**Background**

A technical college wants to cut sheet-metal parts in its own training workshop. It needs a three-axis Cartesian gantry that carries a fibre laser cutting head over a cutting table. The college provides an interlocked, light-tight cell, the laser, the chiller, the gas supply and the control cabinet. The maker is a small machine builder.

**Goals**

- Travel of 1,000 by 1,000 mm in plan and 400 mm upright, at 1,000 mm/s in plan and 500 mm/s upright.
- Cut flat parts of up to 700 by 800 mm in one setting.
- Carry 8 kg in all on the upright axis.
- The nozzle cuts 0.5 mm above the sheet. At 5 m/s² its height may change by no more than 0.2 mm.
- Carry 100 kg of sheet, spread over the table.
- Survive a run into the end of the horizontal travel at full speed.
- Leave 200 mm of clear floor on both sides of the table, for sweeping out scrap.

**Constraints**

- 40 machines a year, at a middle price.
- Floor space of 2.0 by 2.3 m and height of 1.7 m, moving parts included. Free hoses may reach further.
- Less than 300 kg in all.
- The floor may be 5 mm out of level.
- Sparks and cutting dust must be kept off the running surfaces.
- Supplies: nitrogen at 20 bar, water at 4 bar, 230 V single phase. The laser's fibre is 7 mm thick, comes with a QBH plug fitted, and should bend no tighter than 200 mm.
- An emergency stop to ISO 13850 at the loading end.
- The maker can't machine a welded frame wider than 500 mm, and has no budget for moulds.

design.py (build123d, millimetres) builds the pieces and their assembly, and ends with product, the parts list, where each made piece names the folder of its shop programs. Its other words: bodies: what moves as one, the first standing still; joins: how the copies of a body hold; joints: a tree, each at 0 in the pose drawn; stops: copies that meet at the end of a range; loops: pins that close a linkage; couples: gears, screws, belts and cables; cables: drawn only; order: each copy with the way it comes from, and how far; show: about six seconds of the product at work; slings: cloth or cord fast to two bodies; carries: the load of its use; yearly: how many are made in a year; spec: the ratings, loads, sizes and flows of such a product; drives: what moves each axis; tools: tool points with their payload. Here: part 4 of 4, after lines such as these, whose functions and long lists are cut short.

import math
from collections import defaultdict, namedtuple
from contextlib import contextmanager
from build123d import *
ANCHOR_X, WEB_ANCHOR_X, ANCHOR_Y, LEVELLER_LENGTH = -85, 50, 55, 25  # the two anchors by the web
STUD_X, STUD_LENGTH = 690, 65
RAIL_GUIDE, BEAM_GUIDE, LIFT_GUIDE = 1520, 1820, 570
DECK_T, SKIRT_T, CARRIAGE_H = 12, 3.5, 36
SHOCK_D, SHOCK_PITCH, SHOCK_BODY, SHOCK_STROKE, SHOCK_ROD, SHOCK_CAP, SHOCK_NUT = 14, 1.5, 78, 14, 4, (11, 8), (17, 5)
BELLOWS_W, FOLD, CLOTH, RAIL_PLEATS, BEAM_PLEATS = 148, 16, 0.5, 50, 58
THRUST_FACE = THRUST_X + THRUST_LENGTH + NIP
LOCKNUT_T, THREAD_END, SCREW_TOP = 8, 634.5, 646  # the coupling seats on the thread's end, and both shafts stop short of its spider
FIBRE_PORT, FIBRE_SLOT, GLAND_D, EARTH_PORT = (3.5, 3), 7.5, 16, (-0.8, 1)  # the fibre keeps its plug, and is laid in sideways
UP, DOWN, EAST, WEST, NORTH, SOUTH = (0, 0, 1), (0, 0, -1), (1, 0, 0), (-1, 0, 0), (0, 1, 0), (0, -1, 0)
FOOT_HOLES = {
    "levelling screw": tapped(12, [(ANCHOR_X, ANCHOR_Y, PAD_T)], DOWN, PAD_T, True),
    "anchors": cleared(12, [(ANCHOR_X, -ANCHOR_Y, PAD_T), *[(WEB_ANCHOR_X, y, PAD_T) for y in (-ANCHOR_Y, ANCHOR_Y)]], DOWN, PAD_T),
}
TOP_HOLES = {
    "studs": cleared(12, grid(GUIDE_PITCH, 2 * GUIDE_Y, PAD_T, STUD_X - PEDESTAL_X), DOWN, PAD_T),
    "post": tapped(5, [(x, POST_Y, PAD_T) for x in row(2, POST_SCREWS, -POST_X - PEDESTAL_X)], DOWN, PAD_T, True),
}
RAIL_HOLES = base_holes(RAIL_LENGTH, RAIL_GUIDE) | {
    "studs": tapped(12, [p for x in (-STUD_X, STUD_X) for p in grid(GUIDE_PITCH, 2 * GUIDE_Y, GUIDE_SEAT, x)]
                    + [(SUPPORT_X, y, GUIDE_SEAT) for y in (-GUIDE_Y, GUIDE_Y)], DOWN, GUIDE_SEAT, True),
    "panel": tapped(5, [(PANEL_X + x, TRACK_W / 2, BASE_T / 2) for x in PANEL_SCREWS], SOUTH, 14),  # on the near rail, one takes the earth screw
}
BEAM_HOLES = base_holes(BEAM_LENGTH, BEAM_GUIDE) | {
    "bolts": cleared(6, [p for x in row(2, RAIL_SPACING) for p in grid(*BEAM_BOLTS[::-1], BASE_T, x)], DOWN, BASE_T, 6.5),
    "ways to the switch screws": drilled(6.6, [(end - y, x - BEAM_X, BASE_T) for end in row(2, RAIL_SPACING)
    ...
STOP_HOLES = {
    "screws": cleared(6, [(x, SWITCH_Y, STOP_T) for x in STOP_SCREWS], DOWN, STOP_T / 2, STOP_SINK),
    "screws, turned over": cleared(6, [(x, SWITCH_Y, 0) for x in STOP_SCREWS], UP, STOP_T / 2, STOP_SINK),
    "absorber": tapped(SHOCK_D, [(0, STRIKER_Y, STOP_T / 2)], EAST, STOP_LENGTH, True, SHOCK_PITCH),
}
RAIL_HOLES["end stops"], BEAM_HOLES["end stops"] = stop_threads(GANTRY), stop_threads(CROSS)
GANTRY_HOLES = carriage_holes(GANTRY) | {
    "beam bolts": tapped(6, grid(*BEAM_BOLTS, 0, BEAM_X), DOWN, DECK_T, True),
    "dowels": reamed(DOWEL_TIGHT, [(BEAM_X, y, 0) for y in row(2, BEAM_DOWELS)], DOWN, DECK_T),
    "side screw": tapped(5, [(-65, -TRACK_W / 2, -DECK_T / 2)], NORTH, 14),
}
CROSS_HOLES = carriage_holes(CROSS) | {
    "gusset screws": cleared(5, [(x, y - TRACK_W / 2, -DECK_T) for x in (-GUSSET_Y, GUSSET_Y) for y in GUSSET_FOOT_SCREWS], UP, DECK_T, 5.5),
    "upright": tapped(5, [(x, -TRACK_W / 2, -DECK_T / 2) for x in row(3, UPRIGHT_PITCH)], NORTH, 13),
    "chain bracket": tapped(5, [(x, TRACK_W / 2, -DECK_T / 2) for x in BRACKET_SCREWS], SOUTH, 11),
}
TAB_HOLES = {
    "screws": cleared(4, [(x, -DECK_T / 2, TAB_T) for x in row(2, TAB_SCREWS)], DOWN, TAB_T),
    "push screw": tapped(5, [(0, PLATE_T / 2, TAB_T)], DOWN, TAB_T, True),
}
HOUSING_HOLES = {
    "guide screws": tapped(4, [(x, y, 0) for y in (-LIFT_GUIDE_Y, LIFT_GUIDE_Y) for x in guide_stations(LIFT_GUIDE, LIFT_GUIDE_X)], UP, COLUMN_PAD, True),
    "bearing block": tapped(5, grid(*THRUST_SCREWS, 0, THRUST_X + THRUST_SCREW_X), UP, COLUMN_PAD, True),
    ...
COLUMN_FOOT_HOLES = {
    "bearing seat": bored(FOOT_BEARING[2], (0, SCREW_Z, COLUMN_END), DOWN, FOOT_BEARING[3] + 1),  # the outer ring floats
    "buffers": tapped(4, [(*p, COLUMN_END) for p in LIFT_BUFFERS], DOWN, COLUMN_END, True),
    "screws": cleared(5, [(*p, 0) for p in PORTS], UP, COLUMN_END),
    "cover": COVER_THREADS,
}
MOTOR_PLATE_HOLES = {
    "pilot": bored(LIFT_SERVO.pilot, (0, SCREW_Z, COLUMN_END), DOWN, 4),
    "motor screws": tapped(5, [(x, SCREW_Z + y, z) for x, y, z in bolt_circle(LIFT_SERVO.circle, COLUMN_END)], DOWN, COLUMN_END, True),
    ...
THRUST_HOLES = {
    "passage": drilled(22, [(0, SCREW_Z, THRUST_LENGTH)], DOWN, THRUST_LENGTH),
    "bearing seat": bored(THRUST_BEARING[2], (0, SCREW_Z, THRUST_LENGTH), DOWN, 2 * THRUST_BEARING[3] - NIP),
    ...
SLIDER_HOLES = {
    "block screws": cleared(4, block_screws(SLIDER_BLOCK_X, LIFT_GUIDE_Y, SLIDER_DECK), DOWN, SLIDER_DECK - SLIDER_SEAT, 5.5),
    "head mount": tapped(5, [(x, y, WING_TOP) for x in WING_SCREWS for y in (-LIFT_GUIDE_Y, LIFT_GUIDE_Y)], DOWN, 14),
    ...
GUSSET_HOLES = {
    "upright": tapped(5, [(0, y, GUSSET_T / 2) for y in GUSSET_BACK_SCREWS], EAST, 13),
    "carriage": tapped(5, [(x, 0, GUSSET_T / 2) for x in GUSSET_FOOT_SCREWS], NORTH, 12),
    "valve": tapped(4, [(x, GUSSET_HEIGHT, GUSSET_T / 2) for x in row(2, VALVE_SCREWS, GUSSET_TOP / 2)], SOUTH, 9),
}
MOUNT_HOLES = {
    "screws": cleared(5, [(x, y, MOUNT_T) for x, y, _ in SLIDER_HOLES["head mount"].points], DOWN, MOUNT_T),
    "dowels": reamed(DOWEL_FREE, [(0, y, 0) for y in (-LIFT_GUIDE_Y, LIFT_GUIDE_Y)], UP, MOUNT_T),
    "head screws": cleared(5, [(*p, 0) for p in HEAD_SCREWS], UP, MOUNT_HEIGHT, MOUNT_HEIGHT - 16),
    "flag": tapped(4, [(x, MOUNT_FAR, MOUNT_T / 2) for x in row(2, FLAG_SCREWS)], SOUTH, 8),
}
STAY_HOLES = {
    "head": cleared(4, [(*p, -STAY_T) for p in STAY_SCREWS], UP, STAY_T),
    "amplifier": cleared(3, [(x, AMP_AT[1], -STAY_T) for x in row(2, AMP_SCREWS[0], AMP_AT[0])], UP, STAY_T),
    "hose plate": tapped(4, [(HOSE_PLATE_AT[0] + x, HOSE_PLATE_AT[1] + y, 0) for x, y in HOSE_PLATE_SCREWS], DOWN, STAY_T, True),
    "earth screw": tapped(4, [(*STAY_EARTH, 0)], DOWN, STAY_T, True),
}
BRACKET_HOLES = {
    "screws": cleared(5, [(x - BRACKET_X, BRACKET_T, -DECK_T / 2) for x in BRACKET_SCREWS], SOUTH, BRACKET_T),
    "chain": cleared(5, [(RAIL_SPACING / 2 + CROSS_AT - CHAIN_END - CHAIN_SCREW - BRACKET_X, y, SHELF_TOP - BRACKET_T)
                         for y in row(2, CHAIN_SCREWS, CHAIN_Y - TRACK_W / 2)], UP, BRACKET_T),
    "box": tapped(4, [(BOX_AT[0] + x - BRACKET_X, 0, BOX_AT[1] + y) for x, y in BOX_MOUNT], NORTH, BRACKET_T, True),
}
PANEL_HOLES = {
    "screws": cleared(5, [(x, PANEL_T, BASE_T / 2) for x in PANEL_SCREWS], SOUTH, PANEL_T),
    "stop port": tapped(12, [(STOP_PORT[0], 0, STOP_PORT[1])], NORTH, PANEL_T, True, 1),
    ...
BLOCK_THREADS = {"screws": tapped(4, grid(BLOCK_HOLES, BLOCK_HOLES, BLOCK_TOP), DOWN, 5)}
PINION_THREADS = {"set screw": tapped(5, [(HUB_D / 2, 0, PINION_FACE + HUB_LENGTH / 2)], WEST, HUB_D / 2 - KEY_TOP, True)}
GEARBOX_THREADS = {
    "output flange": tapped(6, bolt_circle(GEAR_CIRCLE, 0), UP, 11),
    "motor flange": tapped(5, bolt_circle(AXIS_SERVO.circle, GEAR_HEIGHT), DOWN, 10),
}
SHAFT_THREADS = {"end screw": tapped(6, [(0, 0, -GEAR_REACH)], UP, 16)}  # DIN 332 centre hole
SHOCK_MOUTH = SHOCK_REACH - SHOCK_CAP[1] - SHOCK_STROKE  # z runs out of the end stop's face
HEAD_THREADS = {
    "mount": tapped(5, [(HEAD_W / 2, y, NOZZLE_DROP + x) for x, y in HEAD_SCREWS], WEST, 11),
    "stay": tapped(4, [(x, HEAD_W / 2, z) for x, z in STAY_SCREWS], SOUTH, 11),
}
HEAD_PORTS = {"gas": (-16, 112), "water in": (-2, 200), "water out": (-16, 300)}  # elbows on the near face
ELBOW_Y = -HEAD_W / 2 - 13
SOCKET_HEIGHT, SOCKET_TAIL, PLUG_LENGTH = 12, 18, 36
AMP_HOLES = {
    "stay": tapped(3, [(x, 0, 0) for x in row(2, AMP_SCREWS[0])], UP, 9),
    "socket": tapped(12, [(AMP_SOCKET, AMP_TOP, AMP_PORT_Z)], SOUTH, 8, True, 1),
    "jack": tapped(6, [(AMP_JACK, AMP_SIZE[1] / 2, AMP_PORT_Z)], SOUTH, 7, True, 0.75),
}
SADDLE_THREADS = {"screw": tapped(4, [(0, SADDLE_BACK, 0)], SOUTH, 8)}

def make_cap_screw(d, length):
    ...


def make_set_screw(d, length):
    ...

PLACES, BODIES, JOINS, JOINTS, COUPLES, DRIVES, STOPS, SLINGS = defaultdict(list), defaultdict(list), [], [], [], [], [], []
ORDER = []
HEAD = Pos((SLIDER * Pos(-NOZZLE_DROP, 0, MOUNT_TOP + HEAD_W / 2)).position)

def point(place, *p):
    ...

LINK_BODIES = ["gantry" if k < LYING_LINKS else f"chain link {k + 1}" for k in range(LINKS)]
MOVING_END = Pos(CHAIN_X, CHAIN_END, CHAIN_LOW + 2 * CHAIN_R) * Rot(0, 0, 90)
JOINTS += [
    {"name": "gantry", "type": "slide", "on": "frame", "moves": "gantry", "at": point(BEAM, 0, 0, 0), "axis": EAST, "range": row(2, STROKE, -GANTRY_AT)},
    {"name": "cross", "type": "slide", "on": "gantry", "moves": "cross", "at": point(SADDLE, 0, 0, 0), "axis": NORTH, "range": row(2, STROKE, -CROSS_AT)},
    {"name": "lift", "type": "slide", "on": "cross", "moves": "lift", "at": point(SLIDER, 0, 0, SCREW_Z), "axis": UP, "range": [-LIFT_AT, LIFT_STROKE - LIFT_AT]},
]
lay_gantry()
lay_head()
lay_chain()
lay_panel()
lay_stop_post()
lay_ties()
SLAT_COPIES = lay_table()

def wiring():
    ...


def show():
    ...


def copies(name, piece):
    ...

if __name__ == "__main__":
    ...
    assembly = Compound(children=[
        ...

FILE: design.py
        *copies("Cap screw M4x20", make_cap_screw(4, 20)),  # Cap screw M4x20
        *copies("Cap screw M4x40", make_cap_screw(4, 40)),  # Cap screw M4x40
        *copies("Cap screw M5x12", make_cap_screw(5, 12)),  # Cap screw M5x12
        *copies("Cap screw M5x16", make_cap_screw(5, 16)),  # Cap screw M5x16
        *copies("Cap screw M5x20", make_cap_screw(5, 20)),  # Cap screw M5x20
        *copies("Cap screw M5x25", make_cap_screw(5, 25)),  # Cap screw M5x25
        *copies("Cap screw M5x45", make_cap_screw(5, 45)),  # Cap screw M5x45
        *copies("Cap screw M6x12", make_cap_screw(6, 12)),  # Cap screw M6x12
        *copies("Cap screw M6x16", make_cap_screw(6, 16)),  # Cap screw M6x16
        *copies("Cap screw M6x25", make_cap_screw(6, 25)),  # Cap screw M6x25
        *copies("Set screw M5x6", make_set_screw(5, 6)),  # Set screw M5x6
        *copies("Set screw M5x12", make_set_screw(5, 12)),  # Set screw M5x12
    ])


def threads(holes):
    return [{"male": False, "d": h.d, "pitch": h.pitch, "from": list(p), "to": list(Vector(p) + Vector(h.way) * h.depth)}
            for h in holes.values() if h.kind == "tap" for p in h.points]


def thread(male, d, pitch, z0, z1):
    return {"male": male, "d": d, "pitch": pitch, "from": [0, 0, z0], "to": [0, 0, z1]}


def in_elbow(port):
    x, z = HEAD_PORTS[port]
    return point(HEAD, x, ELBOW_Y, z + 10)


def made(name, stuff, holes=None, **words):
    material, finish = stuff
    tapped_holes = threads(holes or {})
    return {name: {"folder": name.lower().replace(" ", "_"), "material": material, "finish": finish, **({"threads": tapped_holes} if tapped_holes else {}), **words}}


def bought(name, what, material, finish, grams, **words):
    return {name: {"bought": what, "material": material, "finish": finish, "grams": grams, **words}}


PAINTED, BLACKENED, PLATED = ("mild steel S235", "#2c2c2b paint"), ("mild steel S235", "blackened steel"), ("mild steel S235", "zinc steel")
ALLOY, ALLOY_SHEET, STAINLESS = ("aluminium 6061-T6", "aluminium"), ("aluminium 5052-H32", "aluminium"), ("stainless steel 304", "stainless steel")
BLACK_ALLOY, TURNED, NYLON, BOARD = ("aluminium 6061-T6", "black anodised aluminium"), ("steel C45", "blackened steel"), ("PA12", "#e4e2d6 plastic"), ("FR4", "green plastic")
RACK_SET = "helical rack and pinion set, module 1.5, 30 teeth, hardened and ground"
GEARBOX = "planetary gearbox 5:1, 90 mm flange, 5 arcmin, clamp hub 19"
SERVO_750 = "AC servo motor 230 V 750 W, 2.39 N m, 3000 rpm, 23-bit encoder"
SERVO_400 = "AC servo motor 230 V 400 W, 1.27 N m, 3000 rpm, 23-bit encoder, 24 V spring-applied brake"
BALL_SCREW = "ball screw 16 x 10 with flanged nut, ends machined"
CUTTING_HEAD = "fibre laser cutting head with QBH fibre connector, collimator 100, focus 150, capacitive nozzle"
CHAIN, WAY_COVER = "cable chain 42 x 58, pitch 70, radius 90", f"pleated bellows way cover {BELLOWS_W} x {CARRIAGE_H}, folds {FOLD} deep, flame-resistant fabric"
ABSORBER = "self-compensating hydraulic shock absorber M14 x 1.5, stroke 14, 30 J, with lock nut"
STOP_STATION, GLAND = "emergency stop enclosure 72 x 72 x 65, one 22 mm hole", "split cable gland M16 x 1.5 for 7 mm, with bend guard and lock nut"
SOCKET_THREADS = [thread(True, 12, 1, 0, -SOCKET_TAIL), thread(False, 12, 1, SOCKET_HEIGHT, 4)]

# The machine is open, and its laser is class 4: it runs only inside the user's interlocked, light-tight cell
product = {
    "name": "Three-axis Cartesian gantry with fibre laser cutting head",
    "yearly": 40,
    "pieces": {
        **made("Foot plate", PAINTED, FOOT_HOLES), **made("Pedestal wall", PAINTED), **made("Pedestal web", PAINTED), **made("Pedestal top", PAINTED, TOP_HOLES),
        **made("Support plate", PAINTED), **made("Support tube", PAINTED),
        **made("Post tube", PAINTED), **made("Post plate", PAINTED),
        **made("Rail base", ALLOY, RAIL_HOLES), **made("Beam", ALLOY, BEAM_HOLES), **made("End plate", ALLOY), **made("End stop", PLATED, STOP_HOLES),
        **made("Gantry carriage", ALLOY, GANTRY_HOLES), **made("Cross carriage", ALLOY, CROSS_HOLES), **made("Bellows flange", ALLOY_SHEET),
        **made("Gearbox plate", ALLOY), **made("Jack tab", PLATED, TAB_HOLES), **made("Upright", ALLOY), **made("Gusset", ALLOY, GUSSET_HOLES),
        **made("Column housing", ("aluminium 6063-T6", "aluminium"), HOUSING_HOLES), **made("Column foot", ALLOY, COLUMN_FOOT_HOLES),
        **made("Motor plate", BLACK_ALLOY, MOTOR_PLATE_HOLES), **made("Bearing block", ALLOY, THRUST_HOLES), **made("Bearing cap", TURNED),
        **made("Bearing spacer", TURNED), **made("Lift slider", ALLOY, SLIDER_HOLES), **made("Column cover", ALLOY_SHEET),
        **made("Head mount", BLACK_ALLOY, MOUNT_HOLES), **made("Switch flag", PLATED), **made("Hose stay", ALLOY_SHEET, STAY_HOLES),
        **made("Hose plate", ("phenolic laminate", "#93735a plastic")),
        **made("Chain tray", ("aluminium 5052-H32", "#ecebe8 paint")), **made("Chain bracket", PLATED, BRACKET_HOLES),
        **made("Junction box", NYLON), **made("Junction lid", NYLON), **made("Junction board", BOARD), **made("Connector panel", PLATED, PANEL_HOLES),
        **made("Table leg", STAINLESS), **made("Table rail", STAINLESS), **made("End carrier", PAINTED), **made("Middle carrier", PAINTED),
        **made("Carrier shoe", PAINTED), **made("Slat", BLACKENED),
        **bought("Trial sheet", "workpiece: stainless sheet 300 x 300 x 1.5 with trial cuts", "stainless steel", "stainless steel", 900, prop=True),
        **bought("Rail guide", f"profile guide rail HGR15 x {RAIL_GUIDE}", "steel", "steel", 2200),
        **bought("Beam guide", f"profile guide rail HGR15 x {BEAM_GUIDE}", "steel", "steel", 2640),
        **bought("Lift guide", f"profile guide rail HGR15 x {LIFT_GUIDE}", "steel", "steel", 825),
        **bought("Ball block", "linear guide ball block HGH15CA", "steel", "steel", 180, threads=threads(BLOCK_THREADS)),
        **bought("Rack", RACK_SET, "steel", "blackened steel", 2100),
        **bought("Pinion", RACK_SET, "steel", "steel", 240, threads=threads(PINION_THREADS)),
        **bought("Gearbox case", GEARBOX, "steel", "#1d1f26 paint", 2100, threads=threads(GEARBOX_THREADS)),
        **bought("Gearbox output", GEARBOX, "steel", "steel", 700, threads=threads(SHAFT_THREADS)), **bought("Gearbox input", GEARBOX, "steel", "steel", 300),
        **bought("Axis servo stator", SERVO_750, "aluminium", "aluminium", 1500), **bought("Axis servo rotor", SERVO_750, "steel", "steel", 750),
        **bought("Axis servo encoder", SERVO_750, "PBT-GF30", "#2e2e30 plastic", 100),
        **bought("Lift servo stator", SERVO_400, "aluminium", "#25304f paint", 1100), **bought("Lift servo rotor", SERVO_400, "steel", "steel", 480),
        **bought("Lift servo encoder", SERVO_400, "PBT-GF30", "#2e2e30 plastic", 70),
        **bought("Motor plug", "keyed servo plug, 250 V 15 A peak", "PA6", "black plastic", 12),
        **bought("Ball screw", BALL_SCREW, "steel", "steel", 980, threads=[thread(True, 12, 1, THREAD_END, THRUST_FACE + 4)]),
        **bought("Ball nut", BALL_SCREW, "steel", "steel", 260),
        **bought("Thrust inner ring", "angular contact ball bearing 7001", "steel", "steel", 7),
        **bought("Thrust outer ring", "angular contact ball bearing 7001", "steel", "steel", 16),
        "Foot inner ring": {"bought": "BEARING 6000"}, "Foot outer ring": {"bought": "BEARING 6000"},
        **bought("Coupling", "backlash-free jaw coupling 30 x 35 with clamp hubs, 10 to 14", "aluminium", "aluminium", 55),
        **bought("Left rail bellows", WAY_COVER + ", 77 to 1150, left", "fabric", "black fabric", 350),
        **bought("Right rail bellows", WAY_COVER + ", 77 to 1150, right", "fabric", "black fabric", 350),
        **bought("Near beam bellows", WAY_COVER + ", 89 to 1350, near", "fabric", "black fabric", 400),
        **bought("Far beam bellows", WAY_COVER + ", 89 to 1350, far", "fabric", "black fabric", 400),
        **bought("Limit switch", "flat inductive proximity sensor 30 x 18 x 8, range 4, 24 V, NPN, normally closed", "PBT-GF30", "black plastic", 12),
        **bought("Buffer", "polyurethane buffer 12 x 20 with M4 stud", "TPU", "black rubber", 4, threads=[thread(True, 4, 0.7, 0, -8)]),
        **bought("Absorber body", ABSORBER, "steel", "blackened steel", 60, threads=[thread(True, SHOCK_D, SHOCK_PITCH, SHOCK_MOUTH, SHOCK_MOUTH - SHOCK_BODY)]),
        **bought("Absorber plunger", ABSORBER, "steel", "steel", 10),
        **bought("Absorber nut", ABSORBER, "steel", "blackened steel", 4, threads=[thread(False, SHOCK_D, SHOCK_PITCH, 0, SHOCK_NUT[1])]),
        **bought("Chain link", CHAIN, "PA6", "#26272b plastic", 62), **bought("Chain fixed end", CHAIN, "PA6", "#26272b plastic", 45),
        **bought("Chain moving end", CHAIN, "PA6", "#26272b plastic", 45), **bought("Cable grip", CHAIN, "PA6", "#26272b plastic", 20),
        **bought("Cable clamp", "self-adhesive hinged cable clamp 7 x 16", "PA6", "black plastic", 2),
        **bought("Head body", CUTTING_HEAD, "aluminium", "#8d9092 paint", 2250, threads=threads(HEAD_THREADS)),
        **bought("Window drawer", CUTTING_HEAD, "aluminium", "aluminium", 60), **bought("Window", CUTTING_HEAD, "glass", "clear", 8),
        **bought("Lens", CUTTING_HEAD, "glass", "clear", 8), **bought("Sensor cone", CUTTING_HEAD, "stainless steel", "stainless steel", 600),
        **bought("Ceramic ring", CUTTING_HEAD, "ceramic", "white plastic", 18), **bought("Nozzle", CUTTING_HEAD, "copper", "copper", 40),
        **bought("Fibre socket", CUTTING_HEAD, "stainless steel", "chrome", 510),
        **bought("Fibre plug", CUTTING_HEAD, "stainless steel", "stainless steel", 300),
        **bought("Height amplifier", "capacitive height sensor preamplifier for the head, 12 V 0.1 A, guarded input", "aluminium", "#b4b6b2 paint", 150,
                 threads=threads(AMP_HOLES)),
        **bought("Gas valve", "2/2 solenoid gas valve 24 V 6 W, 30 bar, with elbows", "aluminium", "#dfe6ea paint", 300),
        **bought("Panel socket", "keyed M12 feed-through, female to male, 8 poles, 30 V 2 A", "brass", "nickel", 14, threads=SOCKET_THREADS),
        **bought("Power socket", "keyed M12 feed-through, female to male, 3 + earth 630 V 16 A with a brake pair", "brass", "nickel", 14, threads=SOCKET_THREADS),
        **bought("Power plug", "keyed M12 cable plug, 3 + earth 630 V 16 A with a brake pair", "PA6", "black plastic", 14, threads=[thread(True, 12, 1, 0, -6)]),
        **bought("Round plug", "keyed M12 cable plug, 8 poles, 30 V 2 A", "PA6", "black plastic", 14, threads=[thread(True, 12, 1, 0, -6)]),
        **bought("Gas bulkhead", "bulkhead fitting for 8 mm hose, 30 bar", "brass", "nickel", 14, threads=[thread(True, 12, 1, 0, -12)]),
        **bought("Water bulkhead", "bulkhead push-in fitting for 6 mm hose", "brass", "nickel", 16, threads=[thread(True, 12, 1, 0, -12)]),
        **bought("Sensor jack", "triaxial bulkhead jack with its plug", "brass", "brass", 7, threads=[thread(True, 6, 0.75, 0, -5)]),
        **bought("Stop box", STOP_STATION, "PC", "#2e2e30 plastic", 75), **bought("Stop lid", STOP_STATION, "PC", "#e8c81e plastic", 18),
        **bought("Stop button", "emergency stop mushroom head, 22 mm, latching", "PA6", "#c0281e plastic", 30, threads=[thread(True, 22, 1.5, 0, -14)]),
        **bought("Contact block", "emergency stop contact block, 2 NC, 24 V 3 A", "PA6", "black plastic", 30, threads=[thread(False, 22, 1.5, 0, -14)]),
        **bought("Grommet", "rubber grommet 7 x 11", "rubber", "black rubber", 1),
        **bought("Deck grommet", "rubber grommet 6 x 9 for a 12 mm wall", "rubber", "black rubber", 1),
        **bought("Edge trim", "clip-on PVC edge trim 7 x 8 with a steel core, for 3 mm sheet", "PVC", "black plastic", 14),
        **bought("Locknut M12x1", "ball screw locknut M12 x 1 with its own locking screw", "steel", "blackened steel", 13, threads=[thread(False, 12, 1, 0, LOCKNUT_T)]),
        **bought("Cable tie", "nylon cable tie 7.6 x 450", "PA6", "white plastic", 6, flexible=True),
        **bought("Stay tie", "nylon cable tie 3.6 x 150", "PA6", "white plastic", 1, flexible=True),
        **bought("Plug tie", "nylon cable tie 3.6 x 100", "PA6", "white plastic", 1, flexible=True),
        **bought("Socket tie", "nylon cable tie 3.6 x 200", "PA6", "white plastic", 1, flexible=True),
        **bought("Tray tie", "nylon cable tie 3.6 x 250", "PA6", "white plastic", 1, flexible=True),
        **bought("Gearbox tie", "nylon cable tie 3.6 x 370", "PA6", "black plastic", 2, flexible=True),
        **bought("Plug saddle", "stand-off cable tie saddle for 18 mm, M4 insert", "PA6", "#b9b9b4 plastic", 6, threads=threads(SADDLE_THREADS)),
        **bought("Lead clip", "nylon P-clip for a 3 mm lead", "PA6", "white plastic", 0.3),
        **bought("Fibre gland", GLAND, "PA6", "black plastic", 10, threads=[thread(True, GLAND_D, 1.5, 0, -10)]),
        **bought("Gland nut", GLAND, "PA6", "black plastic", 1, threads=[thread(False, GLAND_D, 1.5, 0, 5)]),
        **bought("End washer", "shaft end washer 6.6 x 26 x 3", "steel", "blackened steel", 12),
        **bought("Flange nut M12", "flange nut DIN 6923 M12", "steel", "zinc steel", 20, threads=[thread(False, 12, 1.75, 0, 12)]),
        "Levelling stud": {"bought": f"ROD M12x{STUD_LENGTH}"}, "Levelling screw": {"bought": f"ISO4017 M12x{LEVELLER_LENGTH}", "finish": "zinc steel"},
        "Thin nut M12": {"bought": "ISO4035 M12"}, "Lock nut M5": {"bought": "ISO7040 M5"}, "Nut M5": {"bought": "ISO4032 M5"}, "Nut M3": {"bought": "ISO4032 M3"},
        "Dowel": {"bought": "ISO2338 6x16"}, "Washer M5": {"bought": "ISO7089 M5"}, "Tapping screw": {"bought": "TAPPING 2.9x9.5"},
        **{name: {"bought": name.replace(kind, standard)} for name in PLACES
           for kind, standard in (("Cap screw", "ISO4762"), ("Button screw", "ISO7380"), ("Set screw", "ISO4026")) if name.startswith(kind)},
    },
    "bodies": BODIES,
    "joins": JOINS,
    "joints": JOINTS,  # the slides' ranges run from absorber to absorber, or buffer to buffer
    "stops": STOPS,
    "loops": [{"between": [LINK_BODIES[-1], "cross"], "at": point(MOVING_END, 0, 0, 0), "axis": WEST}],
    "couples": COUPLES,
    "drives": DRIVES,
    "tools": [{"on": "Head mount-1", "at": point(HEAD, 0, 0, 0), "payload_kg": 8}],
    "slings": SLINGS,
    # Supply, from the control cabinet to the connector panel:
    #   230 V single phase, behind a 16 A breaker and a type B RCD, feeds four servo drives, which guard their motors against overload.
    #   Y1, Y2 and X: 4.8 A, 14.4 A peak; Z: 2.8 A, 8.4 A peak.
    #   Each motor has its "power" line (U, V, W and its own earth, 0.75 mm2) and its "encoder" line (5 V 0.2 A, serial pair).
    #   24 V, 5 A has a fuse in the cabinet for each branch: 1 A for the Z brake (0.3 A, a pair in "Z power", from the Z drive's brake output),
    #   0.5 A each for the Y switches ("Y1 limits", "Y2 limits"), and 1 A for "trunk", which feeds the junction board with the X and Z
    #   switches and the gas valve (0.25 A).
    #   12 V, 0.1 A from the height controller feeds the height amplifier by "height"; a guarded lead goes on to the sensor cone.
    #   A touch of the nozzle lifts Z at once; within 20 of the slats Z is held to 100 mm/s and 150 N.
    #   The cabinet's earth comes to a stud on the panel, one on the table and a screw on the near rail; "earth" (4 mm2) goes on from
    #   the panel to screws of their own on both gantry carriages, beam and tray, cross carriage and head.
    #   Earth leads end in ring lugs, and leads on the board in keyed JST XH plugs; both are left off
    #   The stop button's two contacts have their own lead and feed-through to the safety relay, in series with the cabinet's own button.
    #   It shuts the valve and disables the laser at once, has the drives brake (stop category 1, 100 mm from full speed), and after
    #   0.3 s takes their torque off and applies the Z brake. Without power the drives short their motors, which brakes them too.
    #   The controller slows each axis ahead of the end of its travel; the limit switches stop the drives if that fails.
    "cables": wiring(),
    "order": ORDER,
    "show": show(),
    "carries": [{"on": SLAT_COPIES, "newtons": 1000}],
    "spec": {"grams": 267000, "size": [1620, None, 1340], "flows": [
        {"of": "nitrogen", "bar": 20, "in": in_elbow("gas"), "out": point(HEAD, 0, 0, 1), "bore": 1.2},
        {"of": "water", "bar": 4, "in": in_elbow("water in"), "out": in_elbow("water out"), "bore": 3}]},
}
